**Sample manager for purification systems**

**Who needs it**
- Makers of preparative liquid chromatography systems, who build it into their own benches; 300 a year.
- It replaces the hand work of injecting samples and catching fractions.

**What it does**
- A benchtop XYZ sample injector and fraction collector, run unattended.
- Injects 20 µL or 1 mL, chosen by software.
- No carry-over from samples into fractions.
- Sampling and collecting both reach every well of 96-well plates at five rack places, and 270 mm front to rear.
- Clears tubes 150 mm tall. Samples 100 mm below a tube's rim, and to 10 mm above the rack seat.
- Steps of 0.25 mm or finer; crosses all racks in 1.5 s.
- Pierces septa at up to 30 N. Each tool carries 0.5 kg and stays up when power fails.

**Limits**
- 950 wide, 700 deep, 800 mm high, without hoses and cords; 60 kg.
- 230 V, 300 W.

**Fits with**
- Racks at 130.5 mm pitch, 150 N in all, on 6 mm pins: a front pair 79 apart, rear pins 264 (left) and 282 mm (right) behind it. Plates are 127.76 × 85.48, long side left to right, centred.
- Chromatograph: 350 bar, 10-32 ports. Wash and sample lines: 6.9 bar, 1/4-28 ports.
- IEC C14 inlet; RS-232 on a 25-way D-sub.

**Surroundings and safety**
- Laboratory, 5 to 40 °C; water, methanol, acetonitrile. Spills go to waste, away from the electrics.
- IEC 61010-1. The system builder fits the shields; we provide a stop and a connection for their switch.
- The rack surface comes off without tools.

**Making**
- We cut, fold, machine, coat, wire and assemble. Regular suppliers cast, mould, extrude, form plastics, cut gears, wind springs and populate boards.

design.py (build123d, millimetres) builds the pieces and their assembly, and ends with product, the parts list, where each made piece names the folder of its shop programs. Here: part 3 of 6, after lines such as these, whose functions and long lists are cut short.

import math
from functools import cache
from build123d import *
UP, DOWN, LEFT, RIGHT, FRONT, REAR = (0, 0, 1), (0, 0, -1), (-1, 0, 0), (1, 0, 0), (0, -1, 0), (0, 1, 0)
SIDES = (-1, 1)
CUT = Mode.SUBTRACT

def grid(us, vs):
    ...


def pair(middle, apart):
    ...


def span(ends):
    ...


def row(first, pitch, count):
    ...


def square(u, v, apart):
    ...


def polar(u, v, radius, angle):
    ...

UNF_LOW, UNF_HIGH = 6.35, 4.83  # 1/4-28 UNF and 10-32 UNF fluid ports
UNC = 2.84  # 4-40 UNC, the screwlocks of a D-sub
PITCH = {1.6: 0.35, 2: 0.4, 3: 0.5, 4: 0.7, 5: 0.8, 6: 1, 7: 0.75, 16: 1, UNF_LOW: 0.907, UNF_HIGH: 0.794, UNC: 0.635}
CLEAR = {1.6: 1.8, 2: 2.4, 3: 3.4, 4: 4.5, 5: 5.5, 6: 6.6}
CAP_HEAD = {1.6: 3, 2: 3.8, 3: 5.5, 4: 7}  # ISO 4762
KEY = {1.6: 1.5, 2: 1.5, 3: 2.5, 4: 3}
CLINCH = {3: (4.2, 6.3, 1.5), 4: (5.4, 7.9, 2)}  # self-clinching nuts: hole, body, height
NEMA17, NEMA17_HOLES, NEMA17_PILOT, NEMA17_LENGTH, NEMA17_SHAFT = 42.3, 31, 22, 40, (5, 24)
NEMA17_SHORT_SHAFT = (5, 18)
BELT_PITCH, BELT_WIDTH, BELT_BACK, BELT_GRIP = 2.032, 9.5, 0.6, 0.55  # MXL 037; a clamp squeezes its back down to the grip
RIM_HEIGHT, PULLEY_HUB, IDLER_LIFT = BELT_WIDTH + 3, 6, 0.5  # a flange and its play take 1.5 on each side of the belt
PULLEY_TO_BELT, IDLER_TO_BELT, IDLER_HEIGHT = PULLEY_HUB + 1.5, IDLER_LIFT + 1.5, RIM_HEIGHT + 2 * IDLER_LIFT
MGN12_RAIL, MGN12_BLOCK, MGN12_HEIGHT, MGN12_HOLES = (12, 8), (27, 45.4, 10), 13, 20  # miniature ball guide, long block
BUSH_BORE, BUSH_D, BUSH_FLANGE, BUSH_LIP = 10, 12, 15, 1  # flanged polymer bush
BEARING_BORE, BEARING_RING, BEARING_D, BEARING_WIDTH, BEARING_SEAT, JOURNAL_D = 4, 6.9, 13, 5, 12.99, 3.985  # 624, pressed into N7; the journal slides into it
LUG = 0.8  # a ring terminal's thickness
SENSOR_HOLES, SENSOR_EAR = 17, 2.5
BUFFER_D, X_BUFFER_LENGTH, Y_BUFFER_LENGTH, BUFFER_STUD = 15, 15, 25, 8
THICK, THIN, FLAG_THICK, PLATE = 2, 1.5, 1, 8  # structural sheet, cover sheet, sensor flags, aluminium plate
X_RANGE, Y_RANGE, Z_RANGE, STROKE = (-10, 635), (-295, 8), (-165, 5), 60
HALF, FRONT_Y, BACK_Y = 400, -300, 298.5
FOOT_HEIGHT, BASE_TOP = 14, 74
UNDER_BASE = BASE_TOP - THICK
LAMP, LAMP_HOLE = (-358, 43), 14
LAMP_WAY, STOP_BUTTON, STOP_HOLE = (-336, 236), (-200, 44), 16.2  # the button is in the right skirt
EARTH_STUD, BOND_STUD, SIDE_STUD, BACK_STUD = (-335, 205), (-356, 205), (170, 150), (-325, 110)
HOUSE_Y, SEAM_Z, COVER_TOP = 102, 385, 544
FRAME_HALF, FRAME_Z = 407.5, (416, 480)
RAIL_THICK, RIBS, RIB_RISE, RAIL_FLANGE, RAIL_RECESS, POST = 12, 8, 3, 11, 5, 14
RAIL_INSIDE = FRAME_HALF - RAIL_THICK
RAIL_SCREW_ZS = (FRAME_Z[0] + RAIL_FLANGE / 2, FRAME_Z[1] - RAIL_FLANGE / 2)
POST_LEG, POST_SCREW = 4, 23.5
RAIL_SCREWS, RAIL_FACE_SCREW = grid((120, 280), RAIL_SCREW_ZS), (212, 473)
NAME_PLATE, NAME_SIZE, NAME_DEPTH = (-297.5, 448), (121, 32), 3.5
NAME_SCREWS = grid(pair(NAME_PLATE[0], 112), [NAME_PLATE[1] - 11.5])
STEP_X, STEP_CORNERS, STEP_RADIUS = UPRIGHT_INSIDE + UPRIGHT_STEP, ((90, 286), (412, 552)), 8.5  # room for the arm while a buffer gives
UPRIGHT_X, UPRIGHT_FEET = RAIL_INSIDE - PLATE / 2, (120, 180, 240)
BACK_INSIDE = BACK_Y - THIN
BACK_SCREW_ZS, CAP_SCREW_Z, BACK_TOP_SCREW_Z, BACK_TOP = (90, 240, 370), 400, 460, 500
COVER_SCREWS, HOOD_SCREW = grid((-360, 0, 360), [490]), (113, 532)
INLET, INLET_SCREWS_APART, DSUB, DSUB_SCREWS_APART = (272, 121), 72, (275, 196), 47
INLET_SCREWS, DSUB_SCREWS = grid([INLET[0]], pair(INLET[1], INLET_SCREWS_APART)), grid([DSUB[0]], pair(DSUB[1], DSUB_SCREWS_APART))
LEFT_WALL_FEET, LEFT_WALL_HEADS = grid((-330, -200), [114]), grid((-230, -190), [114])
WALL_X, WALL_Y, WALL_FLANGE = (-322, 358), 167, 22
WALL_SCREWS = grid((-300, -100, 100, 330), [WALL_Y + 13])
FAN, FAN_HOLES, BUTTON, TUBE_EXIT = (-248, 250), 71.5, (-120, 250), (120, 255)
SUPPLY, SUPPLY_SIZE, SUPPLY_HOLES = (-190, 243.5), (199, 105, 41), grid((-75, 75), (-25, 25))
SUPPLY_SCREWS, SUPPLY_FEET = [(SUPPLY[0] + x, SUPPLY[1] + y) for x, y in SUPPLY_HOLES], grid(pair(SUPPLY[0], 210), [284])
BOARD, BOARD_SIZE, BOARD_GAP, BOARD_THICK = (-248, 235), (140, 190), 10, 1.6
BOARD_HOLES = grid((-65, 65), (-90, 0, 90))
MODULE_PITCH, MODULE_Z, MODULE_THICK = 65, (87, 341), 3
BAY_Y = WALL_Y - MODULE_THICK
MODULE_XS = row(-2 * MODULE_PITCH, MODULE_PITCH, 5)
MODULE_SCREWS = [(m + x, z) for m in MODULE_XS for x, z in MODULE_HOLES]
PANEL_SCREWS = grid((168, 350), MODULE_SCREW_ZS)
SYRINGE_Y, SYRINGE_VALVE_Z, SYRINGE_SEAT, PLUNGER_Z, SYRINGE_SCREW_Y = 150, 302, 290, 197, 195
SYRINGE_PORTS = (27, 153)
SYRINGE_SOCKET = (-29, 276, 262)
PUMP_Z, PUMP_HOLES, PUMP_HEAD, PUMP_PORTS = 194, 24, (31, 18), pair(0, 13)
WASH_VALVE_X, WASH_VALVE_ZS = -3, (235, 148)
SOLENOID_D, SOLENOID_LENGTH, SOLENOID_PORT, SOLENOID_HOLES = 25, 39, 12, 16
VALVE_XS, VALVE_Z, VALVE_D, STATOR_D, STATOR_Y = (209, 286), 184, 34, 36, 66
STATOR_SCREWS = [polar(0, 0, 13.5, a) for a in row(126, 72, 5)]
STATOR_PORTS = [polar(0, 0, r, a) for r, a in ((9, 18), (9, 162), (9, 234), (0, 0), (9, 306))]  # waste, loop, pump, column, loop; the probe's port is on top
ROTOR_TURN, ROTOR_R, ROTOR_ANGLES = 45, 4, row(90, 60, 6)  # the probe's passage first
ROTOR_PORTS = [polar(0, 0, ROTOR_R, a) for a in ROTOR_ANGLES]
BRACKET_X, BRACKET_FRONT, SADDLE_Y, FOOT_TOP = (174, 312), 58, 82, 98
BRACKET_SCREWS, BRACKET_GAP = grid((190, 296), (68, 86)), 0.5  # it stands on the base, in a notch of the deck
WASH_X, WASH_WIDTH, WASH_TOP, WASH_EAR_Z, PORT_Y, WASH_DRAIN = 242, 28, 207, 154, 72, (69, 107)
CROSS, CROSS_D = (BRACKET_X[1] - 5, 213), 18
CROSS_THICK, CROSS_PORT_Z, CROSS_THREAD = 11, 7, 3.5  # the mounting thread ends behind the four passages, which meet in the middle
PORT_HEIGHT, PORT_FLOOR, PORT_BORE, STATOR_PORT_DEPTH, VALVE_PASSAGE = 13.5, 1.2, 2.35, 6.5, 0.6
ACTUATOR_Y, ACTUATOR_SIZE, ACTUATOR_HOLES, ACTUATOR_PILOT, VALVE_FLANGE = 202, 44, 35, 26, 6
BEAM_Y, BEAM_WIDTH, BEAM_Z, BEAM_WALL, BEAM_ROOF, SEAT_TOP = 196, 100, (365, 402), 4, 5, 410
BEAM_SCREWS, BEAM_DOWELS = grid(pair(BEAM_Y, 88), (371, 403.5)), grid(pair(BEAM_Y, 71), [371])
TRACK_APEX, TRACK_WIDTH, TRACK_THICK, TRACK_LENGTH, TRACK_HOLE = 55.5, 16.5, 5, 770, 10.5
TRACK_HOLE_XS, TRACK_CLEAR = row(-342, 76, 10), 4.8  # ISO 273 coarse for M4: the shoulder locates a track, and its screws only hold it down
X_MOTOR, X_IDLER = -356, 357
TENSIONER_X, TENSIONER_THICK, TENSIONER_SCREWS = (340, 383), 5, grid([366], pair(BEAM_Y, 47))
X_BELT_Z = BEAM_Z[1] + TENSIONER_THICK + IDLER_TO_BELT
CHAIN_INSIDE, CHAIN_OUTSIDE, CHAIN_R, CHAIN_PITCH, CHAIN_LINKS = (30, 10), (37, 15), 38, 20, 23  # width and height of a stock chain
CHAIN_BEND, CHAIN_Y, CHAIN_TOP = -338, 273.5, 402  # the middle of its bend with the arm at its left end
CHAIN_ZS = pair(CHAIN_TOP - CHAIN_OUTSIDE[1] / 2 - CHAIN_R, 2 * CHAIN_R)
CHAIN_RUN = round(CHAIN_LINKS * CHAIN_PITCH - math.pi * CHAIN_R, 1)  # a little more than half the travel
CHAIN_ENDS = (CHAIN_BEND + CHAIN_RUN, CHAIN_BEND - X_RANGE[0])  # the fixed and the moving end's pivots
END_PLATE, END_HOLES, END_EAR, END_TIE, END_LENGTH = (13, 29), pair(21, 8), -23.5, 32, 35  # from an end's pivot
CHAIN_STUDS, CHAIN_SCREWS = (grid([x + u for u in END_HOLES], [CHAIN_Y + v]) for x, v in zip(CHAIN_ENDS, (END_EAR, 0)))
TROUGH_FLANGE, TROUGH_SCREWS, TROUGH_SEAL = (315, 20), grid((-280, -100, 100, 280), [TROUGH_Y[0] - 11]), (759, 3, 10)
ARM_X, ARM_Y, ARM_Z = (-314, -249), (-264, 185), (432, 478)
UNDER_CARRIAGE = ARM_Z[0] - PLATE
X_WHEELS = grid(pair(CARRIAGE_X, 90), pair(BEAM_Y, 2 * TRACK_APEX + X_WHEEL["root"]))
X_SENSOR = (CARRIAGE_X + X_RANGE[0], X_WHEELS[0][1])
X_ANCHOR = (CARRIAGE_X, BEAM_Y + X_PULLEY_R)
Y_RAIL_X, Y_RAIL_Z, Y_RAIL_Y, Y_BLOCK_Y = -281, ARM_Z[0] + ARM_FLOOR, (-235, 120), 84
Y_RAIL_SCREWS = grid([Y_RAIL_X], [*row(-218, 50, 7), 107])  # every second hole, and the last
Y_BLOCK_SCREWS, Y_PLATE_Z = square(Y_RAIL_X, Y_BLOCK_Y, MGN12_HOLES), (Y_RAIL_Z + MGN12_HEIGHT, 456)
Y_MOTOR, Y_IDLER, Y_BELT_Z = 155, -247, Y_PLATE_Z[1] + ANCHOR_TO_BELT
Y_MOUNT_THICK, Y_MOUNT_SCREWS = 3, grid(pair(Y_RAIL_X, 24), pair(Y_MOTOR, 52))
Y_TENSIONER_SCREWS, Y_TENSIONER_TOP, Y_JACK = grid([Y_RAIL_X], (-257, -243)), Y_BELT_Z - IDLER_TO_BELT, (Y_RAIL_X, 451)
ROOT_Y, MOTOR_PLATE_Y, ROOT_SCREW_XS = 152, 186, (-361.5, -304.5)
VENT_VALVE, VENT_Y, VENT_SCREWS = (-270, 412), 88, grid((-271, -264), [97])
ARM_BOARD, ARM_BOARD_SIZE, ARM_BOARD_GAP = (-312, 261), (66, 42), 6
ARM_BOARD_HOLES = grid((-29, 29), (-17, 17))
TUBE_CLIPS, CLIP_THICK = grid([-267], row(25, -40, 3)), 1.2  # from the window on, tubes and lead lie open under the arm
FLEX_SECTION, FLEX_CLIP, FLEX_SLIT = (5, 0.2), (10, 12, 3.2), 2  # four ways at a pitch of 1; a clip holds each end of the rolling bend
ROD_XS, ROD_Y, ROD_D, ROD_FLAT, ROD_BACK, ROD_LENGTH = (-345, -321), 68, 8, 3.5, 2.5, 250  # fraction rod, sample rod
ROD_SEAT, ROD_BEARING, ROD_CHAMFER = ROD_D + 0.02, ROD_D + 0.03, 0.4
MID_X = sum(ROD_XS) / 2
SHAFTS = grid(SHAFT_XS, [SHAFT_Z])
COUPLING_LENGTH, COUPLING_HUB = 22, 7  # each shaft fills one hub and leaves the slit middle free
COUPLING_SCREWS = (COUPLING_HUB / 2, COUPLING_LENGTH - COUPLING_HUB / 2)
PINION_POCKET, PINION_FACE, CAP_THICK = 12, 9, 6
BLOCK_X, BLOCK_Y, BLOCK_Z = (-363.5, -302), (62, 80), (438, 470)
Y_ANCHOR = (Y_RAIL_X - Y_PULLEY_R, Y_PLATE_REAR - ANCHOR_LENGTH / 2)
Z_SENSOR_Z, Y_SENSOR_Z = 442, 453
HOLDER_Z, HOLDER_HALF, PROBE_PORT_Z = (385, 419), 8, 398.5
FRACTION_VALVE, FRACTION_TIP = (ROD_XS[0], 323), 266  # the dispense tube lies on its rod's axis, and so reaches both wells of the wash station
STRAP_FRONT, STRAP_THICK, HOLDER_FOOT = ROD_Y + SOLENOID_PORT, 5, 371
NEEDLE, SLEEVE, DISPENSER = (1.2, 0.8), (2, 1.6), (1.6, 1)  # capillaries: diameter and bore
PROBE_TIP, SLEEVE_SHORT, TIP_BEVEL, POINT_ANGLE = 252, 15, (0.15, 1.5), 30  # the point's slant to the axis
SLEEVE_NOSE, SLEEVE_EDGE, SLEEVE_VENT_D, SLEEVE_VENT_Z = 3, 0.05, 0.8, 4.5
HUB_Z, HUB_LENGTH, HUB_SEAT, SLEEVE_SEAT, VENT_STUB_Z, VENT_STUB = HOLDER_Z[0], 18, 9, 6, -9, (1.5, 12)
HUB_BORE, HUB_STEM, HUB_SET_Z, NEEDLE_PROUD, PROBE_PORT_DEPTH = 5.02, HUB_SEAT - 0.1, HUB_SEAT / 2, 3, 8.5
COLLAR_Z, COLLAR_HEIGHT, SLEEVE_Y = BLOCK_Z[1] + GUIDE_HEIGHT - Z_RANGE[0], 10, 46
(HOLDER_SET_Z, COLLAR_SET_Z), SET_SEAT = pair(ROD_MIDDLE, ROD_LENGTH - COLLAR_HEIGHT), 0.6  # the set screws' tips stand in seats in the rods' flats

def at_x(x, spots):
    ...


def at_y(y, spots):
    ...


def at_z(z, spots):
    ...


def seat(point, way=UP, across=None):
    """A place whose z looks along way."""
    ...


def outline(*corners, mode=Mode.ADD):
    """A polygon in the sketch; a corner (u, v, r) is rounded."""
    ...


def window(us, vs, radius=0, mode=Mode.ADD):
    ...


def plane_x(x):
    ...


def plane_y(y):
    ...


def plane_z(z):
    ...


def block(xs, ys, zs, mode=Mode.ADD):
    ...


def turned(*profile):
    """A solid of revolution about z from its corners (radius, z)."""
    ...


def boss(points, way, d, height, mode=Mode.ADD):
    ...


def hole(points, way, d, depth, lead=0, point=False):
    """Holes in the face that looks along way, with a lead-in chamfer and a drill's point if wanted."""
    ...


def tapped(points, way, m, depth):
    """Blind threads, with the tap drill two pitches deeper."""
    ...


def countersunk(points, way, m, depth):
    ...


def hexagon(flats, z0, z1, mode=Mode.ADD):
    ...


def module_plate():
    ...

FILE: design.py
def make_sleeve_holder():
    """On the fraction rod's top: it holds the black sleeve and ends the stroke."""
    with BuildPart() as holder:
        with BuildSketch():
            window((-11, 7), (SLEEVE_Y - ROD_Y - 6, 7), 5)
        extrude(amount=COLLAR_HEIGHT)
        hole([(0, 0, 0)], DOWN, ROD_SEAT, COLLAR_HEIGHT, lead=0.3)
        hole([(0, SLEEVE_Y - ROD_Y, 0)], DOWN, 6, COLLAR_HEIGHT)
        hole([(-11, 0, COLLAR_SET_Z - COLLAR_Z)], LEFT, 3, 11)
    return holder.part


def make_stop_collar():
    with BuildPart() as collar:
        boss([(0, 0, 0)], UP, 16, COLLAR_HEIGHT)
        hole([(0, 0, COLLAR_HEIGHT)], UP, ROD_SEAT, COLLAR_HEIGHT, lead=0.3)
        hole([(8, 0, COLLAR_SET_Z - COLLAR_Z)], RIGHT, 3, 8)
    return collar.part


def make_probe_hub():
    """It is pushed into its block. A set screw in the stem's seat holds it with the vent stub to the right, and brings the sensing lead to it."""
    with BuildPart() as hub:
        stem, top = HUB_BORE / 2 - 0.02, HUB_STEM
        add(turned((0, -HUB_LENGTH), (2.5, -HUB_LENGTH), (4, 3 - HUB_LENGTH), (4, 0), (stem, 0), (stem, top - 0.6), (stem - 0.3, top), (0, top)))
        hole([(0, -stem, HUB_SET_Z)], FRONT, 3.1, SET_SEAT)
        hole([(0, 0, -HUB_LENGTH)], DOWN, SLEEVE[0] + 0.05, SLEEVE_SEAT)
        hole([(0, 0, -HUB_LENGTH)], DOWN, 1.7, HUB_LENGTH, point=True)  # the vent chamber
        hole([(0, 0, top)], UP, NEEDLE[0] + 0.05, top + 0.5)  # the needle's seat
        hole([(4, 0, VENT_STUB_Z)], RIGHT, NEEDLE[0] + 0.05, 4)
    return hub.part


def tube(d, bore, length):
    boss([(0, 0, 0)], UP, d, length)
    hole([(0, 0, length)], UP, bore, length)


def make_probe_needle():
    """The slant point slits a septum without coring it; the cone keeps the point off the port's seal."""
    with BuildPart() as needle:
        r, length, tip = NEEDLE[0] / 2, HUB_Z + HUB_STEM + NEEDLE_PROUD - PROBE_TIP, NEEDLE[0] / 2 - TIP_BEVEL[0]
        add(turned((0, 0), (tip, 0), (r, TIP_BEVEL[1]), (r, length), (0, length)))
        hole([(0, 0, length)], UP, NEEDLE[1], length)
        split(bisect_by=Plane((-tip, 0, 0), z_dir=Rot(0, POINT_ANGLE - 90, 0).z_axis.direction))
    return needle.part


def make_probe_sleeve(swaged=True):
    """Its ground nose is swaged shut on the needle, so that it takes in no rubber; air and wash pass by the side holes."""
    with BuildPart() as sleeve:
        outer, inner, length = SLEEVE[0] / 2, SLEEVE[1] / 2, HUB_Z - HUB_LENGTH + SLEEVE_SEAT - PROBE_TIP - SLEEVE_SHORT
        mouth = NEEDLE[0] / 2 if swaged else inner
        add(turned((mouth, 0), (mouth + SLEEVE_EDGE, 0), (outer, SLEEVE_NOSE), (outer, length), (inner, length), (inner, SLEEVE_NOSE)))
        hole([(0, -outer, SLEEVE_VENT_Z)], FRONT, SLEEVE_VENT_D, 2 * outer)
    return sleeve.part


def make_vent_stub():
    """The vent tube is pushed over it."""
    with BuildPart() as stub:
        tube(*NEEDLE, span(VENT_STUB))
    return stub.part


def make_dispense_tube():
    with BuildPart() as pipe:
        tube(*DISPENSER, FRACTION_VALVE[1] - SOLENOID_D / 2 + 6 - FRACTION_TIP)
    return pipe.part


# ================================================================ boards
def circuit_board(size, holes):
    with BuildSketch() as shape:
        RectangleRounded(*size, 2)
        with Locations(*holes):
            Circle(1.6, mode=CUT)
    extrude(shape.sketch, amount=BOARD_THICK)


def make_controller_board():
    with BuildPart() as board:
        circuit_board(BOARD_SIZE, BOARD_HOLES)
    return board.part


def make_arm_board():
    with BuildPart() as board:
        circuit_board(ARM_BOARD_SIZE, ARM_BOARD_HOLES)
    return board.part


# ================================================================ standard parts
@cache
def make_screw(standard, m, length):
    tip = 0.6 * PITCH[m]
    shank = [(0, -length), (m / 2 - tip, -length), (m / 2, tip - length)]
    with BuildPart() as screw:
        if standard == "ISO4762":
            r, top, key = CAP_HEAD[m] / 2, m, KEY[m]
            add(turned(*shank, (m / 2, 0), (r, 0), (r, 0.9 * m), (r - 0.08 * m, m), (0, m)))
        elif standard == "ISO7380":
            r, top, key = 0.95 * m, 0.55 * m, {3: 2, 4: 2.5, 5: 3}[m]
            add(turned(*shank, (m / 2, 0), (r, 0), (r, 0.08 * m), (0.86 * m, 0.22 * m), (0.65 * m, 0.43 * m), (0.4 * m, top), (0, top)))
        elif standard == "ISO10642":
            top, key = 0, {3: 2, 4: 2.5}[m]
            add(turned(*shank, (m / 2, -0.62 * m), (1.12 * m, 0), (0, 0)))
        else:
            top, key = 0, 1.5
            add(turned(*shank, (m / 2, 0), (0, 0)))
        hexagon(key, top - 0.4 * m, top, CUT)
    return screw.part


@cache
def make_nut(m):
    with BuildPart() as nut:
        flats, height = {UNC: (4.75, 1.6), 3: (5.5, 2.4), 4: (7, 3.2), 6: (10, 5.2), 7: (10, 2), 16: (19, 3)}[m]
        hexagon(flats, 0, height)
        hole([(0, 0, height)], UP, m, height)
    return nut.part


def make_lock_nut():
    with BuildPart() as nut:
        add(make_nut(3))
        add(turned((1.5, 2.4), (2.6, 2.4), (2.2, 4), (1.5, 4)))
    return nut.part


@cache
def make_ring(bore, d, height):
    """Washers, spacers and bearing rings."""
    with BuildPart() as ring:
        tube(d, bore, height)
    return ring.part

def make_dowel():
    return turned((0, 0), (1.2, 0), (1.5, 0.3), (1.5, 9.7), (1.2, 10), (0, 10))


def make_clinch_nut(m):
    shank, body, height = CLINCH[m]
    return turned((m / 2, -0.9), (shank / 2, -0.9), (shank / 2, 0), (body / 2, 0), (body / 2, height), (m / 2, height))


def make_cover_standoff():
    with BuildPart() as standoff:
        hexagon(5.5, 0, 10)
        boss([(0, 0, 0)], DOWN, 3, 6)
        hole([(0, 0, 10)], UP, 3, 6)
    return standoff.part


def make_screwlock():
    with BuildPart() as lock:
        hexagon(4.75, 0, 4.8)
        boss([(0, 0, 0)], DOWN, UNC, 6.4)
        hole([(0, 0, 4.8)], UP, UNC, 4)
    return lock.part


def make_bush():
    bore, r, flange = BUSH_BORE / 2 + 0.01, BUSH_D / 2 + 0.02, BUSH_FLANGE / 2
    return turned((bore, -CAP_THICK), (r - 0.3, -CAP_THICK), (r, 0.5 - CAP_THICK), (r, 0), (flange, 0), (flange, BUSH_LIP), (bore, BUSH_LIP))


def make_e_clip():
    with BuildPart() as clip:
        tube(18.5, 9, 1.1)
        block((0, 10), pair(0, 7.6), (0, 1.1), CUT)
    return clip.part


def make_stud(m, length):  # without its flush head
    tip = 0.7 * PITCH[m]
    return turned((0, 0), (m / 2, 0), (m / 2, length - tip), (m / 2 - tip, length), (0, length))


def make_o_ring(bore):
    with BuildPart() as ring:
        Torus(bore / 2 + 0.5, 0.5)
    return ring.part


def make_push_button():
    with BuildPart() as switch:
        add(turned((0, -12), (4.75, -12), (4.75, 0), (3.5, 0), (3.5, 4.5), (2, 4.5), (2, 7.5, 0.5), (0, 7.5)))
        for side in SIDES:
            block(pair(2 * side, 2), pair(0, 0.6), (-17, -12))
    return switch.part


def make_stop_button():  # case and mushroom as one
    with BuildPart() as switch:
        add(turned((0, -20), (7, -20), (7, -9), (8, -9), (8, 0), (10.5, 0), (10.5, 5), (7.5, 5), (7.5, 10), (14.5, 10), (14.5, 20.5, 4), (0, 20.5)))
        for x, y in square(0, 0, 6):
            block(pair(x, 2.8), pair(y, 0.6), (-27, -20))
    return switch.part


# ================================================================ bought units
def make_foot():
    return turned((0, -FOOT_HEIGHT), (10, -FOOT_HEIGHT, 3), (12.5, 0), (2.5, 0), (2.5, 7.5), (2, 8), (0, 8))


def make_buffer(length):
    return turned((0, -BUFFER_STUD), (1.6, -BUFFER_STUD), (2, 0.4 - BUFFER_STUD), (2, 0), (BUFFER_D / 2, 0), (BUFFER_D / 2, length, 1.5), (0, length))


def make_tube_clip():
    """An open hook: its lip gives way to a tube that is pushed in from the side."""
    with BuildPart() as clip:
        with BuildSketch(Plane.XZ):
            t, heel, lip, low = CLIP_THICK, 5, 16, -3.6
            outline((-4, 0), (-4, -t), (heel, -t), (heel, low - t, 1.5), (lip + t, low - t, 1.5), (lip + t, -t), (lip, -t), (lip, low), (heel + t, low), (heel + t, 0))
        extrude(amount=4, both=True)
        hole([(0, 0, 0)], UP, CLEAR[3], CLIP_THICK)
    return clip.part


def make_cable_tie(ys, zs):
    """As it lies round a bundle of that section."""
    with BuildPart() as tie:
        with BuildSketch(Plane.YZ):
            window((ys[0] - 1, ys[1] + 1), (zs[0] - 1, zs[1] + 1), 1)
            window(ys, zs, mode=CUT)
        extrude(amount=1.25, both=True)
        block(pair(0, 4.5), (ys[0] - 4, ys[0] - 1), (zs[1] - 4, zs[1]))
    return tie.part


def chain_end():
    """With the pivot at the origin: two cheeks, the plate on the chain's outer side below, and the tongue for a tie."""
    (width, height), (outer, tall) = CHAIN_INSIDE, CHAIN_OUTSIDE
    block((0, END_PLATE[1]), pair(0, outer), pair(0, tall))
    block((0, END_PLATE[1]), pair(0, width), (-height / 2, tall / 2), CUT)
    block((END_PLATE[1], END_LENGTH), pair(0, width), (1.2 - tall / 2, -height / 2))


def make_cable_chain():
    """The fixed end's pivot is the origin."""
    with BuildPart() as chain:
        (width, height), (outer, tall), bend = CHAIN_INSIDE, CHAIN_OUTSIDE, -CHAIN_RUN
        with BuildSketch(Plane.XZ) as side:
            with Locations((bend, CHAIN_R)):
                Circle(CHAIN_R + tall / 2)
                Circle(CHAIN_R - tall / 2, mode=CUT)
            window((bend, 0), (-tall, 2 * CHAIN_R + tall), mode=CUT)
            window((bend, 0), pair(0, tall))
        extrude(side.sketch, amount=outer / 2, both=True)
        extrude(side.sketch, amount=width / 2, both=True, mode=CUT)
        for along in row(CHAIN_PITCH / 2, CHAIN_PITCH, CHAIN_LINKS):
            turn = math.degrees(max(along - CHAIN_RUN, 0) / CHAIN_R)
            with Locations(Pos(max(-along, bend), 0, CHAIN_R) * Rot(0, turn, 0)):
                with Locations(*[(0, 0, -CHAIN_R + s * (height + tall - 0.8) / 4) for s in SIDES]):
                    Box(8, width + 2, (tall - height) / 2 - 0.4)  # crossbars
        for s in SIDES:  # the last link's tongues
            block((bend, bend + END_PLATE[0] - 1), (s * width / 2, s * (width / 2 + 1.6)), pair(2 * CHAIN_R, tall))
        chain_end()
        block(END_PLATE, (END_EAR - 5, 0), (-tall / 2, -height / 2))
        hole(at_z(-tall / 2, grid(END_HOLES, [END_EAR])), DOWN, CLEAR[3], (tall - height) / 2)
    return chain.part


def make_chain_end():
    with BuildPart() as end:
        (width, height), tall = CHAIN_INSIDE, CHAIN_OUTSIDE[1]
        chain_end()
        block((0, END_PLATE[0]), pair(0, width + 3.6), pair(0, tall), CUT)
        countersunk(at_z(-height / 2, grid(END_HOLES, [0])), UP, 3, (tall - height) / 2)
    return end.part


def make_sponge_strip(length, thickness, height):
    with BuildPart() as strip:
        block(pair(0, length), (0, thickness), (-height, 0))
    return strip.part


def make_flex_clip():
    """Shut on the cable; it hangs from its adhesive face."""
    with BuildPart() as clip:
        width, length, height = FLEX_CLIP
        block(pair(0, width), pair(0, length), (-height, 0))
        block(pair(0, FLEX_SECTION[0] + 1), pair(0, length), pair(-FLEX_SLIT, FLEX_SECTION[1]), CUT)
    return clip.part


def make_grommet(d, sheet):
    r, bore = d / 2, 0.375 * d
    return turned((bore, -sheet - 1.5), (r + 0.6, -sheet - 1.5), (r + 0.6, -sheet), (r, -sheet), (r, 0), (r + 1.5, 0), (r + 1.5, 1.5), (bore, 1.5))


def make_lamp():
    r = LAMP_HOLE / 2
    return turned((0, -24), (4, -24), (4, -18), (r - 0.5, -18), (r - 0.5, -6), (r + 0.4, -THICK), (r, -THICK), (r, 0),
                  (8.5, 0), (8.5, 2.5, 1), (5.5, 2.5), (5.5, 1.8), (4.5, 1.8), (4, 3.5, 1), (0, 3.5))


def make_lug(m):
    with BuildPart() as lug:
        boss([(0, 0, 0)], UP, m + 4.5, LUG)
        block((0, 14), (-2, 2), (0, LUG))
        block((8, 14), (-2, 2), (0, 4))
        hole([(0, 0, LUG)], UP, m + 0.3, LUG)
    return lug.part


def make_supply():
    with BuildPart() as supply:
        length, width, height = SUPPLY_SIZE
        block(pair(0, length), pair(0, width), (0, height))
        block((-length / 2, 16 - length / 2), pair(0, width - 8), (20, height), CUT)
        for y in row(-40, 10, 9):  # the terminal block's barriers
            block((2 - length / 2, 16 - length / 2), pair(y, 1.5), (20, 28))
        with BuildSketch(plane_z(height)):
            with Locations(*grid(row(-55, 12, 12), (-22, 22))):
                SlotOverall(34, 5, rotation=90)
        extrude(amount=-2, mode=CUT)
        hole(at_z(0, SUPPLY_HOLES), DOWN, 4, 6)
    return supply.part


def make_inlet():
    with BuildPart() as inlet:
        with BuildSketch():
            outline((0, -43, 6), (17, -30, 3), (17, 30, 3), (0, 43, 6), (-17, 30, 3), (-17, -30, 3))
        extrude(amount=3)
        block(pair(0, 28), pair(0, 58), (-48, 0))
        with BuildSketch(plane_z(3)):
            outline((-12, 8), (12, 8), (12, 20), (7, 25), (-7, 25), (-12, 20))  # IEC 60320 C14
        extrude(amount=-16, mode=CUT)
        for x, y in ((-7, 14), (7, 14), (0, 18)):
            block(pair(x, 2), pair(y, 4), (-13, 1))
        block(pair(0, 24), (-6, 4), (3, 4))  # fuse drawer
        block(pair(0, 19), (-24, -11), (3, 6))  # rocker
        hole(at_z(3, grid([0], pair(0, INLET_SCREWS_APART))), UP, CLEAR[3], 3)
    return inlet.part


def make_dsub():
    with BuildPart() as socket:
        with BuildSketch():
            RectangleRounded(12.5, 53, 1)
        extrude(amount=1)
        with BuildSketch():
            outline((-4, -19.2, 2), (4, -17.8, 2), (4, 17.8, 2), (-4, 19.2, 2))
        extrude(amount=7)
        with BuildSketch():
            RectangleRounded(10.7, 41.3, 1.5)  # the rear shell
        extrude(amount=-9)
        hole(at_z(7, grid([-1.4], row(-16.6, 2.77, 13)) + grid([1.4], row(-15.2, 2.77, 12))), UP, 1.1, 5)
        hole(at_z(1, grid([0], pair(0, DSUB_SCREWS_APART))), UP, 3.1, 1)
    return socket.part


def make_fan():  # frame and impeller as one
    with BuildPart() as fan:
        with BuildSketch():
            RectangleRounded(80, 80, 4)
            Circle(38, mode=CUT)
            Circle(16)
        extrude(amount=25)
        with BuildSketch():
            Rectangle(78, 3)
            Rectangle(3, 78)
        extrude(amount=3)
        for angle in row(0, 360 / 7, 7):
            with Locations(Rot(0, 0, angle) * Pos(25, 0, 14) * Rot(40, 0, 0)):
                Box(22, 20, 1.2)
        hole(at_z(0, square(0, 0, FAN_HOLES)), DOWN, CLEAR[4], 25)
    return fan.part


def make_sensor():
    with BuildPart() as sensor:
        block(pair(0, 23), pair(0, 6), (0, SENSOR_EAR))
        block(pair(0, 12), pair(0, 6), (0, 11))
        block(pair(0, 5), pair(0, 6), (3.5, 11), CUT)
        hole(at_z(SENSOR_EAR, grid(pair(0, SENSOR_HOLES), [0])), UP, 2.2, SENSOR_EAR)
    return sensor.part


@cache
def make_motor_case(size, length, holes, pilot, shaft, m):  # its own bearings and windings aren't drawn
    with BuildPart() as case:
        for z, height, corner in ((0, 8, 0.08), (-8, length - 16, 0.14), (8 - length, 8, 0.08)):
            with BuildSketch(plane_z(z)) as section:
                Rectangle(size, size)
                chamfer(section.vertices(), corner * size)
            extrude(amount=-height)
        boss([(0, 0, 0)], UP, pilot, 1.6)
        block(pair(0, 16), (-12, -6), (-length - 3, -length))  # socket
        hole([(0, 0, 1.6)], UP, shaft[0] + 0.06, length)
        hole([(0, 0, -8)], UP, 0.6 * size + 0.2, length - 16)
        hole(at_z(0, square(0, 0, holes)), UP, m, 6)
    return case.part


@cache
def make_motor_rotor(size, length, shaft):
    with BuildPart() as rotor:
        r, out, core = shaft[0] / 2, shaft[1], 0.3 * size
        add(turned((0, 2 - length), (r, 2 - length), (r, 8.05 - length), (core, 8.05 - length), (core, -8.05), (r, -8.05), (r, out - 0.4), (r - 0.4, out), (0, out)))
        block((r - 0.5, r), (-r, r), (3, out), CUT)
    return rotor.part


def toothed_rim(teeth, r, z):
    """A flanged MXL rim from z up."""
    with BuildSketch(plane_z(z + 1)) as rim:
        Circle(r)
        with PolarLocations(r, teeth):
            Rectangle(1.2, 1, mode=CUT)
    extrude(rim.sketch, amount=RIM_HEIGHT - 2)
    boss([(0, 0, z), (0, 0, z + RIM_HEIGHT - 1)], UP, round(2 * r + 3.5), 1)


def make_pulley(teeth, r, bore):
    with BuildPart() as pulley:
        boss([(0, 0, 0)], UP, bore + 9, PULLEY_HUB)
        toothed_rim(teeth, r, PULLEY_HUB)
        hole([(0, 0, 0)], DOWN, bore + 0.01, PULLEY_HUB + RIM_HEIGHT)
        hole([(bore / 2 + 4.5, 0, 3)], RIGHT, 3, bore / 2 + 4.5)
    return pulley.part


def inner_race(r, z0, z1, play=0):
    mid = (z0 + z1) / 2
    return [(r + play, z0), (r + play, mid - 1 - play), (r + 1 + play, mid - 1 - play), (r + 1 + play, mid + 1 + play), (r + play, mid + 1 + play), (r + play, z1)]


def make_idler(teeth, r, m):
    with BuildPart() as idler:
        toothed_rim(teeth, r, IDLER_LIFT)
        add(turned((0, 0), *inner_race(m, 0, IDLER_HEIGHT, 0.03), (0, IDLER_HEIGHT)), mode=CUT)
    return idler.part


def make_idler_hub(m):
    return turned((m / 2 + 0.05, 0), *inner_race(m, 0, IDLER_HEIGHT), (m / 2 + 0.05, IDLER_HEIGHT))


def make_belt(centres, r):  # its back alone, without the teeth, and closed where its ends meet in the anchor
    with BuildPart() as belt:
        with BuildSketch():
            SlotCenterToCenter(centres, 2 * (r + BELT_BACK))
            SlotCenterToCenter(centres, 2 * r, mode=CUT)
        extrude(amount=BELT_WIDTH)
    return belt.part


def make_wheel(d, root, width, bore, rise, **_):
    z0, z1, v = -rise - width / 2, -rise + width / 2, (d - root) / 2
    return turned(*inner_race(bore / 2, z0, z1, 0.02), (d / 2, z1), (d / 2, v - rise), (root / 2, -rise), (d / 2, -v - rise), (d / 2, z0))


def make_wheel_stud(length, offset, width, bore, collar, thread, rise, **_):
    with BuildPart() as stud:
        z0, z1 = -rise - width / 2, -rise + width / 2 + 0.3
        add(turned((0, z0), *inner_race(bore / 2, z0, z1 - 0.3), (bore / 2, z1), (0, z1)))
        hexagon(collar, z1, 0)
        boss([(offset, 0, 0)], UP, thread, length)
    return stud.part


def make_x_track():
    with BuildPart() as track:
        with BuildSketch(Plane.YZ):
            h, tip = TRACK_THICK / 2, 0.5
            outline((TRACK_WIDTH, -h), (TRACK_WIDTH, h), (h + 0.02, h), (tip + 0.02, tip), (tip + 0.02, -tip), (h + 0.02, -h))
        extrude(amount=TRACK_LENGTH / 2, both=True)
        hole(at_z(h, grid(TRACK_HOLE_XS, [TRACK_HOLE])), UP, TRACK_CLEAR, TRACK_THICK)
    return track.part


def ball_rail_section(play=0, mode=Mode.ADD):
    half, top = MGN12_RAIL[0] / 2 + play, MGN12_RAIL[1] + play
    side = [(half, 0), (half, 5 + play), (half - 1, 5 + play), (half - 1, 6.5 - play), (half, 6.5 - play), (half, top)]
    outline(*side, *[(-x, z) for x, z in side[::-1]], mode=mode)


def make_y_rail():  # only the holes that take screws are drawn
    with BuildPart() as rail:
        with BuildSketch(plane_y(Y_RAIL_Y[1])):
            ball_rail_section()
        extrude(amount=span(Y_RAIL_Y))
        hole([(0, y, 0) for _, y in Y_RAIL_SCREWS], DOWN, 4, MGN12_RAIL[1])
    return rail.part


def make_y_block():
    with BuildPart() as runner:
        width, length, height = MGN12_BLOCK
        with BuildSketch(Plane.XZ):
            window(pair(0, width), (MGN12_HEIGHT - height, MGN12_HEIGHT))
            ball_rail_section(0.02, CUT)
        extrude(amount=length / 2, both=True)
        hole(at_z(MGN12_HEIGHT, square(0, 0, MGN12_HOLES)), UP, 3, 3.5)
    return runner.part


def make_coupling():
    with BuildPart() as coupling:
        tube(16, BEARING_BORE + 0.01, COUPLING_LENGTH)
        hole([(0, 0, 0)], DOWN, NEMA17_SHAFT[0] + 0.01, COUPLING_LENGTH - COUPLING_HUB)
        hole([(8, 0, z) for z in COUPLING_SCREWS], RIGHT, 3, 8)
        for z, side in zip(row(COUPLING_HUB + 2, 2, 3), (1, -1, 1)):  # the slits that let it flex
            block((-8, 8), (-4 * side, 8 * side), pair(z, 0.6), CUT)
    return coupling.part


def radial(angle, r, z):
    """A point on a cylinder about z and the way out from it."""
    return (*polar(0, 0, r, angle), z), (*polar(0, 0, 1, angle), 0)


SOLENOID_PORTS = [radial(a, SOLENOID_D / 2, SOLENOID_PORT) for a in (0, 90, 180)]
SYRINGE_VALVE_PORTS = [radial(a, 14.5, BAY_Y - SYRINGE_Y) for a in SYRINGE_PORTS]
CROSS_PORTS = [radial(a, CROSS_D / 2, CROSS_PORT_Z) for a in row(45, 90, 4)]


def ports(mouths, d, depth, passage, bore=1.5):
    for point, way in mouths:
        hole([point], way, d, depth)
        hole([point], way, bore, passage)


def make_solenoid_valve():  # its seats and armature aren't drawn
    with BuildPart() as valve:
        r, top = SOLENOID_D / 2, SOLENOID_LENGTH
        add(turned((0, -7), (3, -7), (3, 0), (r, 0), (r, 22), (r - 1.5, 22), (r - 1.5, 23.5), (r, 23.5), (r, top, 1), (1.5, top), (1.5, top - 0.6), (0, top - 0.6)))
        ports(SOLENOID_PORTS, UNF_LOW, 7, r + 0.5)
        hole(at_z(0, grid([0], pair(0, SOLENOID_HOLES))), DOWN, 3, 7)
    return valve.part


@cache
def make_fitting(thread, flats, bore, depth, floor, height):
    """The nut goes depth into its port; its ferrule stands on the floor."""
    with BuildPart() as nut:
        boss([(0, 0, -floor)], UP, round(0.8 * thread, 1), floor)
        boss([(0, 0, -depth)], UP, thread, depth + 2.5)
        hexagon(flats, 2.5, height)
        if bore:
            hole([(0, 0, height)], UP, bore, height + floor)
    return nut.part


def make_wash_pump():  # head, diaphragm and motor as one
    with BuildPart() as pump:
        size, height = PUMP_HEAD
        with BuildSketch():
            RectangleRounded(size, size, 2)
        extrude(amount=height)
        add(turned((0, -66), (4, -66), (4, -62), (12, -62), (12, -28), (13, -28), (13, 0), (0, 0)))
        hole(at_z(height, square(0, 0, PUMP_HOLES)), UP, CLEAR[3], height)
        ports([((x, size / 2, height / 2), REAR) for x in PUMP_PORTS], UNF_LOW, 7, 14)
    return pump.part


def make_syringe_plate():
    with BuildPart() as plate:
        module_plate()
        with BuildSketch(Plane.XZ):
            with Locations((0, PLUNGER_Z - STROKE / 2)):
                SlotCenterToCenter(STROKE, 9, rotation=90)
        extrude(amount=MODULE_THICK, mode=CUT)
        hole([(0, 0, SYRINGE_VALVE_Z)], REAR, 6, MODULE_THICK)
        hole(at_y(0, grid(pair(0, 22), [SYRINGE_VALVE_Z - 2])), REAR, 2, MODULE_THICK)
    return plate.part


def make_syringe_drive():
    """Frame, guide rods, stepper, valve motor and board of the syringe module."""
    with BuildPart() as drive:
        low, high = PLUNGER_Z - STROKE - 12, PLUNGER_Z + 12
        with BuildSketch(plane_x(-29)):
            window((WALL_Y, 226), (MODULE_Z[0] + 15, MODULE_Z[1] - 15))
            window((WALL_Y + 4, 226), (MODULE_Z[0] + 15, low - 8), mode=CUT)
            window((WALL_Y + 4, 220), (low, high), mode=CUT)
            window((WALL_Y + 4, 226), (high + 8, MODULE_Z[1] - 15), mode=CUT)
        extrude(amount=58)
        block(pair(0, 9), (WALL_Y, WALL_Y + 4), (low + 6, high - 6), CUT)
        boss(at_z(low, grid(pair(0, 36), [SYRINGE_SCREW_Y])), UP, 6, high - low)
        block(pair(0, NEMA17), pair(SYRINGE_SCREW_Y, NEMA17), (high + 8, high + 56))
        boss([(0, WALL_Y, SYRINGE_VALVE_Z)], REAR, 36, 54)
        block((-20, -18.4), (226, BAY_Y + 121), (low - 8, MODULE_Z[1] - 35))
        block((SYRINGE_SOCKET[0], -20), pair(SYRINGE_SOCKET[1], 12), pair(SYRINGE_SOCKET[2], 35))
        hole([(0, SYRINGE_SCREW_Y, low - 8)], DOWN, 8.06, high - low + 62)
        hole([(0, SYRINGE_SCREW_Y, high + 16)], DOWN, 25.2, 32)
        hole([(0, WALL_Y, SYRINGE_VALVE_Z)], FRONT, 5.06, 30)
        hole(at_y(WALL_Y, grid(pair(0, 22), [SYRINGE_VALVE_Z - 2])), FRONT, CLEAR[2], 2)
    return drive.part


def make_syringe_screw():
    low, high = PLUNGER_Z - STROKE - 20, PLUNGER_Z + 28.05
    return turned((0, low), (4, low), (4, high), (12.5, high), (12.5, high + 31.9), (4, high + 31.9), (4, high + 37), (0, high + 37))


def make_syringe_slide():
    with BuildPart() as slide:
        block(pair(0, 50), pair(SYRINGE_SCREW_Y, 36), pair(0, 24))
        boss([(0, SYRINGE_Y + 4.5, 0)], REAR, 6, 25)
        hole(at_z(12, grid(pair(0, 36), [SYRINGE_SCREW_Y])), UP, 6.06, 24)
        hole([(0, SYRINGE_SCREW_Y, 12)], UP, 8.06, 24)
        hole([(0, SYRINGE_Y + 4.5, 0)], FRONT, 3, 9)
    return slide.part


def make_syringe_valve():
    with BuildPart() as valve:
        flat, level = SYRINGE_SEAT - SYRINGE_VALVE_Z, BAY_Y - SYRINGE_Y
        add(turned((0, 0), (14.5, 0), (14.5, 24, 1.5), (5.5, 24), (5, 26.5, 1.5), (0, 26.5)))
        block((-15, 15), (-15, flat), (0, 24), CUT)
        ports([*SYRINGE_VALVE_PORTS, ((0, flat, level), FRONT)], UNF_LOW, 7, 12)
        hole([(0, 0, 0)], DOWN, 9.04, 20)
        hole(at_z(24, grid(pair(0, 22), [-2])), UP, 2.2, 24)
        hole(at_z(24, grid(pair(0, 22), [-2])), UP, 4.2, 2)
    return valve.part


def make_syringe_plug():
    with BuildPart() as plug:
        add(turned((0, -32.9), (2.5, -32.9), (2.5, 0.05), (4.5, 0.05), (4.5, 19.95), (0, 19.95)))
        for angle in (SYRINGE_PORTS[0], -90):
            point, way = radial(angle, 4.5, BAY_Y - SYRINGE_Y)
            hole([point], way, 1.5, 5)
    return plug.part


def make_syringe_barrel():
    """1 mL: a bore of 4.6 over the stroke."""
    return turned((2.3, -84), (4.2, -84), (4.2, -80), (3.7, -80), (3.7, -16), (4.3, -16), (4.3, 0), (UNF_LOW / 2, 0), (UNF_LOW / 2, 6), (2.5, 6), (2.5, 7), (0.6, 7), (0.6, -16), (2.3, -16))


def make_plunger():
    with BuildPart() as plunger:
        top = SYRINGE_SEAT - 16.2 - PLUNGER_Z
        add(turned((0, 0), (1.5, 0), (1.5, top - 6), (2.28, top - 6), (2.28, top), (0, top)))
        boss([(0, -4.5, 0)], REAR, 9, 9)
        hole([(0, -4.5, 0)], FRONT, 3.2, 9)
    return plunger.part


def make_stator():
    with BuildPart() as stator:
        r = STATOR_D / 2
        add(turned((0, -12), (r, -12), (r, -1.5), (r - 1, 0), (0, 0)))
        hole(at_z(0, STATOR_SCREWS), UP, CLEAR[4], 12)
        ports([((0, r, STATOR_Y - PORT_Y), REAR)], UNF_HIGH, STATOR_PORT_DEPTH, r - 3.5, VALVE_PASSAGE)
        hole([(*ROTOR_PORTS[0], -12)], DOWN, VALVE_PASSAGE - 0.05, 6)
        hole(at_z(0, STATOR_PORTS), UP, UNF_HIGH, STATOR_PORT_DEPTH)
        for outer, inner in zip(STATOR_PORTS, ROTOR_PORTS[-1:] + ROTOR_PORTS[1:-1]):
            floor, face = Vector(*outer, 0.5 - STATOR_PORT_DEPTH), Vector(*inner, -12)
            hole([floor], tuple((floor - face).normalized()), VALVE_PASSAGE, (floor - face).length + 1)
    return stator.part


def make_stator_ring():
    with BuildPart() as ring:
        tube(STATOR_D, 18.1, 4)
        hole(at_z(4, STATOR_SCREWS), UP, CLEAR[4], 4)
    return ring.part


def make_valve_body():
    """Its standoff ends in a flange that centres and carries the actuator."""
    with BuildPart() as body:
        r, end = VALVE_D / 2, SADDLE_Y - ACTUATOR_Y
        with BuildSketch(plane_z(end)):
            RectangleRounded(ACTUATOR_SIZE, ACTUATOR_SIZE, 4)
        extrude(amount=VALVE_FLANGE)
        add(turned((0, end), (15, end), (15, -34), (r, -30), (r, 0), (0, 0)))
        hole([(0, 0, 0)], UP, 12.06, -end)
        hole([(0, 0, end)], DOWN, ACTUATOR_PILOT + 0.03, 2.3, lead=0.3)
        hole(at_z(end, square(0, 0, ACTUATOR_HOLES)), DOWN, CLEAR[3], VALVE_FLANGE)
        hole(at_z(0, STATOR_SCREWS), UP, 4, 11)
    return body.part


def make_valve_rotor():
    with BuildPart() as rotor:
        end = SADDLE_Y - ACTUATOR_Y + 4
        add(turned((0, end), (6, end), (6, 0.02), (9, 0.02), (9, 3.98), (0, 3.98)))
        with BuildSketch(plane_z(end)):
            Circle(4.02)
            window((3.02, 5), (-5, 5), mode=CUT)
        extrude(amount=15, mode=CUT)
        with BuildSketch(plane_z(4)):  # the rotor seal's grooves, at load: probe to loop, pump to column, loop to waste
            for end in ROTOR_ANGLES[1::2]:
                SlotArc(Edge.make_circle(ROTOR_R, start_angle=end - 120 + ROTOR_TURN, end_angle=end), VALVE_PASSAGE + 0.1)
        extrude(amount=-0.4, mode=CUT)
    return rotor.part


def make_actuator():
    with BuildPart() as case:
        with BuildSketch():
            RectangleRounded(ACTUATOR_SIZE, ACTUATOR_SIZE, 4)
        extrude(amount=-38)
        add(turned((0, -84), (7, -84), (7, -80), (18, -80), (18, 0), (ACTUATOR_PILOT / 2, 0), (ACTUATOR_PILOT / 2, 2), (0, 2)))
        hole([(0, 0, 2)], UP, 8.06, 24)
        hole([(0, 0, -8)], UP, 30.2, 8)
        hole(at_z(0, square(0, 0, ACTUATOR_HOLES)), UP, 3, 8)
    return case.part


def make_actuator_shaft():
    with BuildPart() as shaft:
        add(turned((0, -21.9), (4, -21.9), (4, -15.95), (15, -15.95), (15, -8.05), (4, -8.05), (4, 16.5), (3.5, 17), (0, 17)))
        block((3, 4), (-4, 4), (3, 17), CUT)
    return shaft.part


def make_cross():
    with BuildPart() as cross:
        boss([(0, 0, 0)], UP, CROSS_D, CROSS_THICK)
        ports(CROSS_PORTS, UNF_HIGH, 5.2, CROSS_D / 2, VALVE_PASSAGE)
        tapped([(0, 0, 0)], DOWN, 3, CROSS_THREAD)
    return cross.part


def make_loop_tag():
    with BuildPart() as tag:
        block(pair(0, 22), pair(0, 4), pair(0, 8))
        hole([(11, 0, 0)], RIGHT, 1.7, 22)
    return tag.part


# ================================================================ places
SLANT = (-1, 0, 1)  # the couplings' set screws look this way, clear of the arm's roof
MOTOR_FACE = MOTOR_PLATE_Y + PLATE
X_MOTOR_AT, Y_MOTOR_AT = seat((X_MOTOR, BEAM_Y, BEAM_Z[1] - BEAM_ROOF), UP, LEFT), seat((Y_RAIL_X, Y_MOTOR, ARM_Z[1] + Y_MOUNT_THICK), DOWN, LEFT)
X_PULLEY_AT, Y_PULLEY_AT = seat((X_MOTOR, BEAM_Y, X_BELT_Z - PULLEY_TO_BELT), UP, LEFT), seat((Y_RAIL_X, Y_MOTOR, Y_BELT_Z + BELT_WIDTH + PULLEY_TO_BELT), DOWN, LEFT)
X_IDLER_AT, Y_IDLER_AT = Pos(X_IDLER, BEAM_Y, BEAM_Z[1] + TENSIONER_THICK), Pos(Y_RAIL_X, Y_IDLER, Y_TENSIONER_TOP)
X_ANCHOR_AT, Y_ANCHOR_AT = seat((*X_ANCHOR, UNDER_CARRIAGE), DOWN), seat((*Y_ANCHOR, Y_PLATE_Z[1]), UP, FRONT)
COUPLINGS_AT = [seat(p, FRONT, SLANT) for p in at_y(MOTOR_FACE - NEMA17_SHORT_SHAFT[1] + COUPLING_HUB, SHAFTS)]
BEARINGS_AT = [seat(p, way) for y, way in ((ARM_Y[0], FRONT), (ROOT_Y, REAR)) for p in at_y(y, SHAFTS)]
X_WHEELS_AT = [Pos(x, y, UNDER_CARRIAGE) for x, y in X_WHEELS[0::2] + X_WHEELS[1::2]]  # two fixed, then two eccentric
SENSORS_AT = [seat((*X_SENSOR, SEAM_Z + BEAM_WALL), UP, REAR), seat((MID_X, ROOT_Y, Y_SENSOR_Z), FRONT), *[seat((x, BLOCK_Y[1], Z_SENSOR_Z), REAR) for x in ROD_XS]]
BOARD_AT, ARM_BOARD_AT = seat((BOARD[0], WALL_Y + BOARD_GAP, BOARD[1]), REAR, LEFT), Pos(*ARM_BOARD, ARM_Z[0] + ARM_BOARD_GAP)
WASH_VALVES_AT = [seat((MODULE_XS[4] + WASH_VALVE_X, BAY_Y, z), FRONT) for z in WASH_VALVE_ZS]
FRACTION_VALVE_AT = seat((FRACTION_VALVE[0], STRAP_FRONT, FRACTION_VALVE[1]), FRONT, UP)
VENT_VALVE_AT = seat((VENT_VALVE[0], VENT_Y, VENT_VALVE[1]), FRONT, LEFT)
PUMP_AT, SYRINGE_VALVE_AT = seat((MODULE_XS[3], BAY_Y, PUMP_Z), FRONT), seat((0, BAY_Y, SYRINGE_VALVE_Z), FRONT)
STATORS_AT, CROSS_AT = [seat((x, STATOR_Y, VALVE_Z), FRONT) for x in VALVE_XS], seat((CROSS[0], BRACKET_FRONT, CROSS[1]), FRONT)
PORT_Z, STOP_AT = VALVE_Z + STATOR_D / 2, seat((HALF, *STOP_BUTTON), RIGHT)
SAMPLE_ROD, FRACTION_ROD = Pos(ROD_XS[1], ROD_Y, 0), Pos(ROD_XS[0], ROD_Y, 0)
PROBE_TAG_AT = SAMPLE_ROD * seat((0, -HOLDER_HALF, HUB_Z + HUB_SET_Z), FRONT)
CHAIN_ENDS_AT = [seat((x, CHAIN_Y, z), way) for x, z, way in zip(CHAIN_ENDS, CHAIN_ZS, (UP, DOWN))]

# Earth points: the inner face of the sheet, with x the way that the lug looks; the sheet's thickness; the turns of its lugs.
EARTH_POINTS = [(seat((*EARTH_STUD, BASE_TOP)), THICK, [0]), (seat((*BOND_STUD, BASE_TOP), UP, FRONT), THICK, [0, 180]),
                (seat((THIN - HALF, *SIDE_STUD), RIGHT, DOWN), THIN, [0]), (seat((BACK_STUD[0], BACK_INSIDE, BACK_STUD[1]), FRONT, DOWN), THIN, [0])]
EARTH_LUGS_AT = [at * Pos(0, 0, k * LUG) * Rot(0, 0, turn) for at, _, turns in EARTH_POINTS for k, turn in enumerate(turns)]
EARTH_WASHERS_AT = [at * Pos(0, 0, len(turns) * LUG) for at, _, turns in EARTH_POINTS]


def moved(place, mouths):
    """Points with their ways, from a piece's own coordinates to the product's."""
    frame = Plane(place)
    return [(tuple(frame.from_local_coords(p)), tuple(frame.from_local_coords(way) - frame.origin)) for p, way in mouths]


def facing(way, points):
    return [(p, way) for p in points]


def both_sides(x, spots, way=1):
    return [((side * x, *spot), (side * way, 0, 0)) for side in SIDES for spot in spots]


# Tube nuts: where each enters its port, and the way out.
NUTS = {
    "Syringe nut": moved(SYRINGE_VALVE_AT, SYRINGE_VALVE_PORTS),
    "Pump nut": moved(PUMP_AT, facing(REAR, [(x, PUMP_HEAD[0] / 2, PUMP_HEAD[1] / 2) for x in PUMP_PORTS])),
    "Wash valve nut": [mouth for at in WASH_VALVES_AT for mouth in moved(at, SOLENOID_PORTS)],
    "Vent valve nut": moved(VENT_VALVE_AT, SOLENOID_PORTS[2:]),  # the first port stays open: air enters the vials there
    "Vent line nut": moved(VENT_VALVE_AT, SOLENOID_PORTS[1:2]),
    "Fraction valve nut": moved(FRACTION_VALVE_AT, SOLENOID_PORTS[:2]),
    "Dispense nut": moved(FRACTION_VALVE_AT, SOLENOID_PORTS[2:]),
    "Probe nut": moved(SAMPLE_ROD, [((14, 0, PROBE_PORT_Z), RIGHT)]),
    "Stator nut": [mouth for at in STATORS_AT for mouth in moved(at, facing(UP, at_z(0, STATOR_PORTS)))],
    "Cross nut": moved(CROSS_AT, CROSS_PORTS[:1] + CROSS_PORTS[2:]),
    "Blanking nut": moved(CROSS_AT, CROSS_PORTS[1:2]),
}
# Thread, flats, bore, depth of the nut and of its ferrule, height.
NUT_SIZE = {name: (UNF_LOW, 8, {"Dispense nut": 1.6, "Vent line nut": 1.7, "Fraction valve nut": 2.1}.get(name, 3.2), 6, 7, 10) for name in NUTS}
NUT_SIZE |= {"Probe nut": (UNF_LOW, 8, 3.2, 6, PROBE_PORT_DEPTH, 10), "Stator nut": (UNF_HIGH, 6.35, 1.7, 5, STATOR_PORT_DEPTH, 8),
             "Cross nut": (UNF_HIGH, 6.35, 1.7, 4.5, 5.2, 8), "Blanking nut": (UNF_HIGH, 6.35, 0, 4.5, 5.2, 8)}

# Clinch nuts: thread, the sheet that holds them, and their places.
CLINCH_NUTS = {
    "Module clinch nut": (3, "Bay wall", facing(REAR, at_y(WALL_Y + THICK, MODULE_SCREWS + PANEL_SCREWS))),
    "Bay wall clinch nut": (4, "Bay wall", facing(UP, at_z(BASE_TOP + THICK, WALL_SCREWS))),
    "Left wall clinch nut": (3, "Left wall", facing(UP, at_z(BASE_TOP + THIN, LEFT_WALL_FEET)) + facing(DOWN, at_z(SEAM_Z - THIN, LEFT_WALL_HEADS))),
    "Cover clinch nut": (3, "Back panel", facing(FRONT, at_y(BACK_INSIDE, COVER_SCREWS))),
    "Inlet clinch nut": (3, "Left side", facing(RIGHT, at_x(THIN - HALF, INLET_SCREWS))),
    "Supply clinch nut": (4, "Base", facing(DOWN, at_z(UNDER_BASE, SUPPLY_FEET))),
    "Post clinch nut": (3, "Loop post", facing(UP, at_z(CHAIN_TOP + THICK, CHAIN_SCREWS))),
}

# Screws: standard, diameter, length, and for each the point under its head and the way that the head looks.
CAP, DOME, SUNK, SET = "ISO4762", "ISO7380", "ISO10642", "ISO4026"
SCREWS = {
    "Upright screw": (DOME, 4, 12, facing(DOWN, at_z(UNDER_BASE, grid(pair(0, 2 * UPRIGHT_X), UPRIGHT_FEET)))),
    "Wall foot screw": (DOME, 4, 8, facing(DOWN, at_z(UNDER_BASE, WALL_SCREWS))),
    "Wall head screw": (DOME, 4, 6, facing(DOWN, at_z(BEAM_Z[0] - THICK, WALL_SCREWS))),
    "Trough screw": (DOME, 4, 6, facing(DOWN, at_z(BEAM_Z[0] - THIN, TROUGH_SCREWS))),
    "Supply screw": (DOME, 4, 6, facing(DOWN, at_z(BASE_TOP, SUPPLY_SCREWS))),
    "Supply plate screw": (DOME, 4, 8, facing(UP, at_z(BASE_TOP + THICK, SUPPLY_FEET))),
    "Left wall foot screw": (DOME, 3, 6, facing(DOWN, at_z(UNDER_BASE, LEFT_WALL_FEET))),
    "Left wall head screw": (DOME, 3, 8, facing(UP, at_z(SEAM_Z + BEAM_WALL, LEFT_WALL_HEADS))),
    "Beam screw": (DOME, 5, 20, both_sides(RAIL_INSIDE, BEAM_SCREWS)),
    "Rail screw": (SUNK, 4, 10, both_sides(STEP_X, RAIL_SCREWS, -1)),
    "Rail face screw": (CAP, 3, 12, both_sides(FRAME_HALF - RIB_RISE - 0.5, [RAIL_FACE_SCREW])),
    "Post side screw": (DOME, 4, 10, both_sides(RAIL_INSIDE - POST_LEG, grid([FRONT_Y + POST_SCREW], RAIL_SCREW_ZS), -1)),
    "Post front screw": (DOME, 4, 10, facing(REAR, at_y(FRONT_Y + RAIL_THICK + POST_LEG, grid(pair(0, 2 * (FRAME_HALF - POST_SCREW)), RAIL_SCREW_ZS)))),
    "Name plate screw": (CAP, 1.6, 5, facing(FRONT, at_y(FRONT_Y + NAME_DEPTH - THIN, NAME_SCREWS))),
    "Back screw": (DOME, 4, 10, facing(REAR, at_y(BACK_Y, grid(pair(0, 2 * UPRIGHT_X), (*BACK_SCREW_ZS, CAP_SCREW_Z))))),
    "Back top screw": (DOME, 3, 8, facing(REAR, at_y(BACK_Y, grid(pair(0, 2 * UPRIGHT_X), [BACK_TOP_SCREW_Z])))),
    "Cover screw": (DOME, 3, 6, facing(REAR, at_y(-FRONT_Y, COVER_SCREWS))),
    "Hood screw": (DOME, 3, 6, both_sides(FRAME_HALF, [HOOD_SCREW])),
    "Fan screw": (DOME, 4, 30, facing(REAR, at_y(BACK_Y, square(*FAN, FAN_HOLES)))),
    "Inlet screw": (DOME, 3, 8, facing(LEFT, at_x(-HALF - 3, INLET_SCREWS))),
    "Board screw": (DOME, 3, 8, moved(BOARD_AT, facing(UP, at_z(BOARD_THICK, BOARD_HOLES)))),
    "Module screw": (CAP, 3, 8, facing(FRONT, at_y(BAY_Y, MODULE_SCREWS))),
    "Panel screw": (CAP, 3, 6, facing(FRONT, at_y(WALL_Y - THIN, PANEL_SCREWS))),
    "Pump screw": (CAP, 3, 25, moved(PUMP_AT, facing(UP, at_z(PUMP_HEAD[1], square(0, 0, PUMP_HOLES))))),
    "Wash valve screw": (DOME, 3, 8, [s for at in WASH_VALVES_AT for s in moved(at, facing(DOWN, at_z(-MODULE_THICK, grid([0], pair(0, SOLENOID_HOLES)))))]),
    "Syringe valve screw": (CAP, 2, 25, moved(SYRINGE_VALVE_AT, facing(UP, at_z(22, grid(pair(0, 22), [-2]))))),
    "Plunger screw": (CAP, 3, 16, [((0, SYRINGE_Y - 4.5, PLUNGER_Z), FRONT)]),
    "Bracket screw": (DOME, 4, 16, facing(DOWN, at_z(UNDER_BASE, BRACKET_SCREWS))),
    "Stator screw": (CAP, 4, 25, [s for at in STATORS_AT for s in moved(at, facing(UP, at_z(0, STATOR_SCREWS)))]),
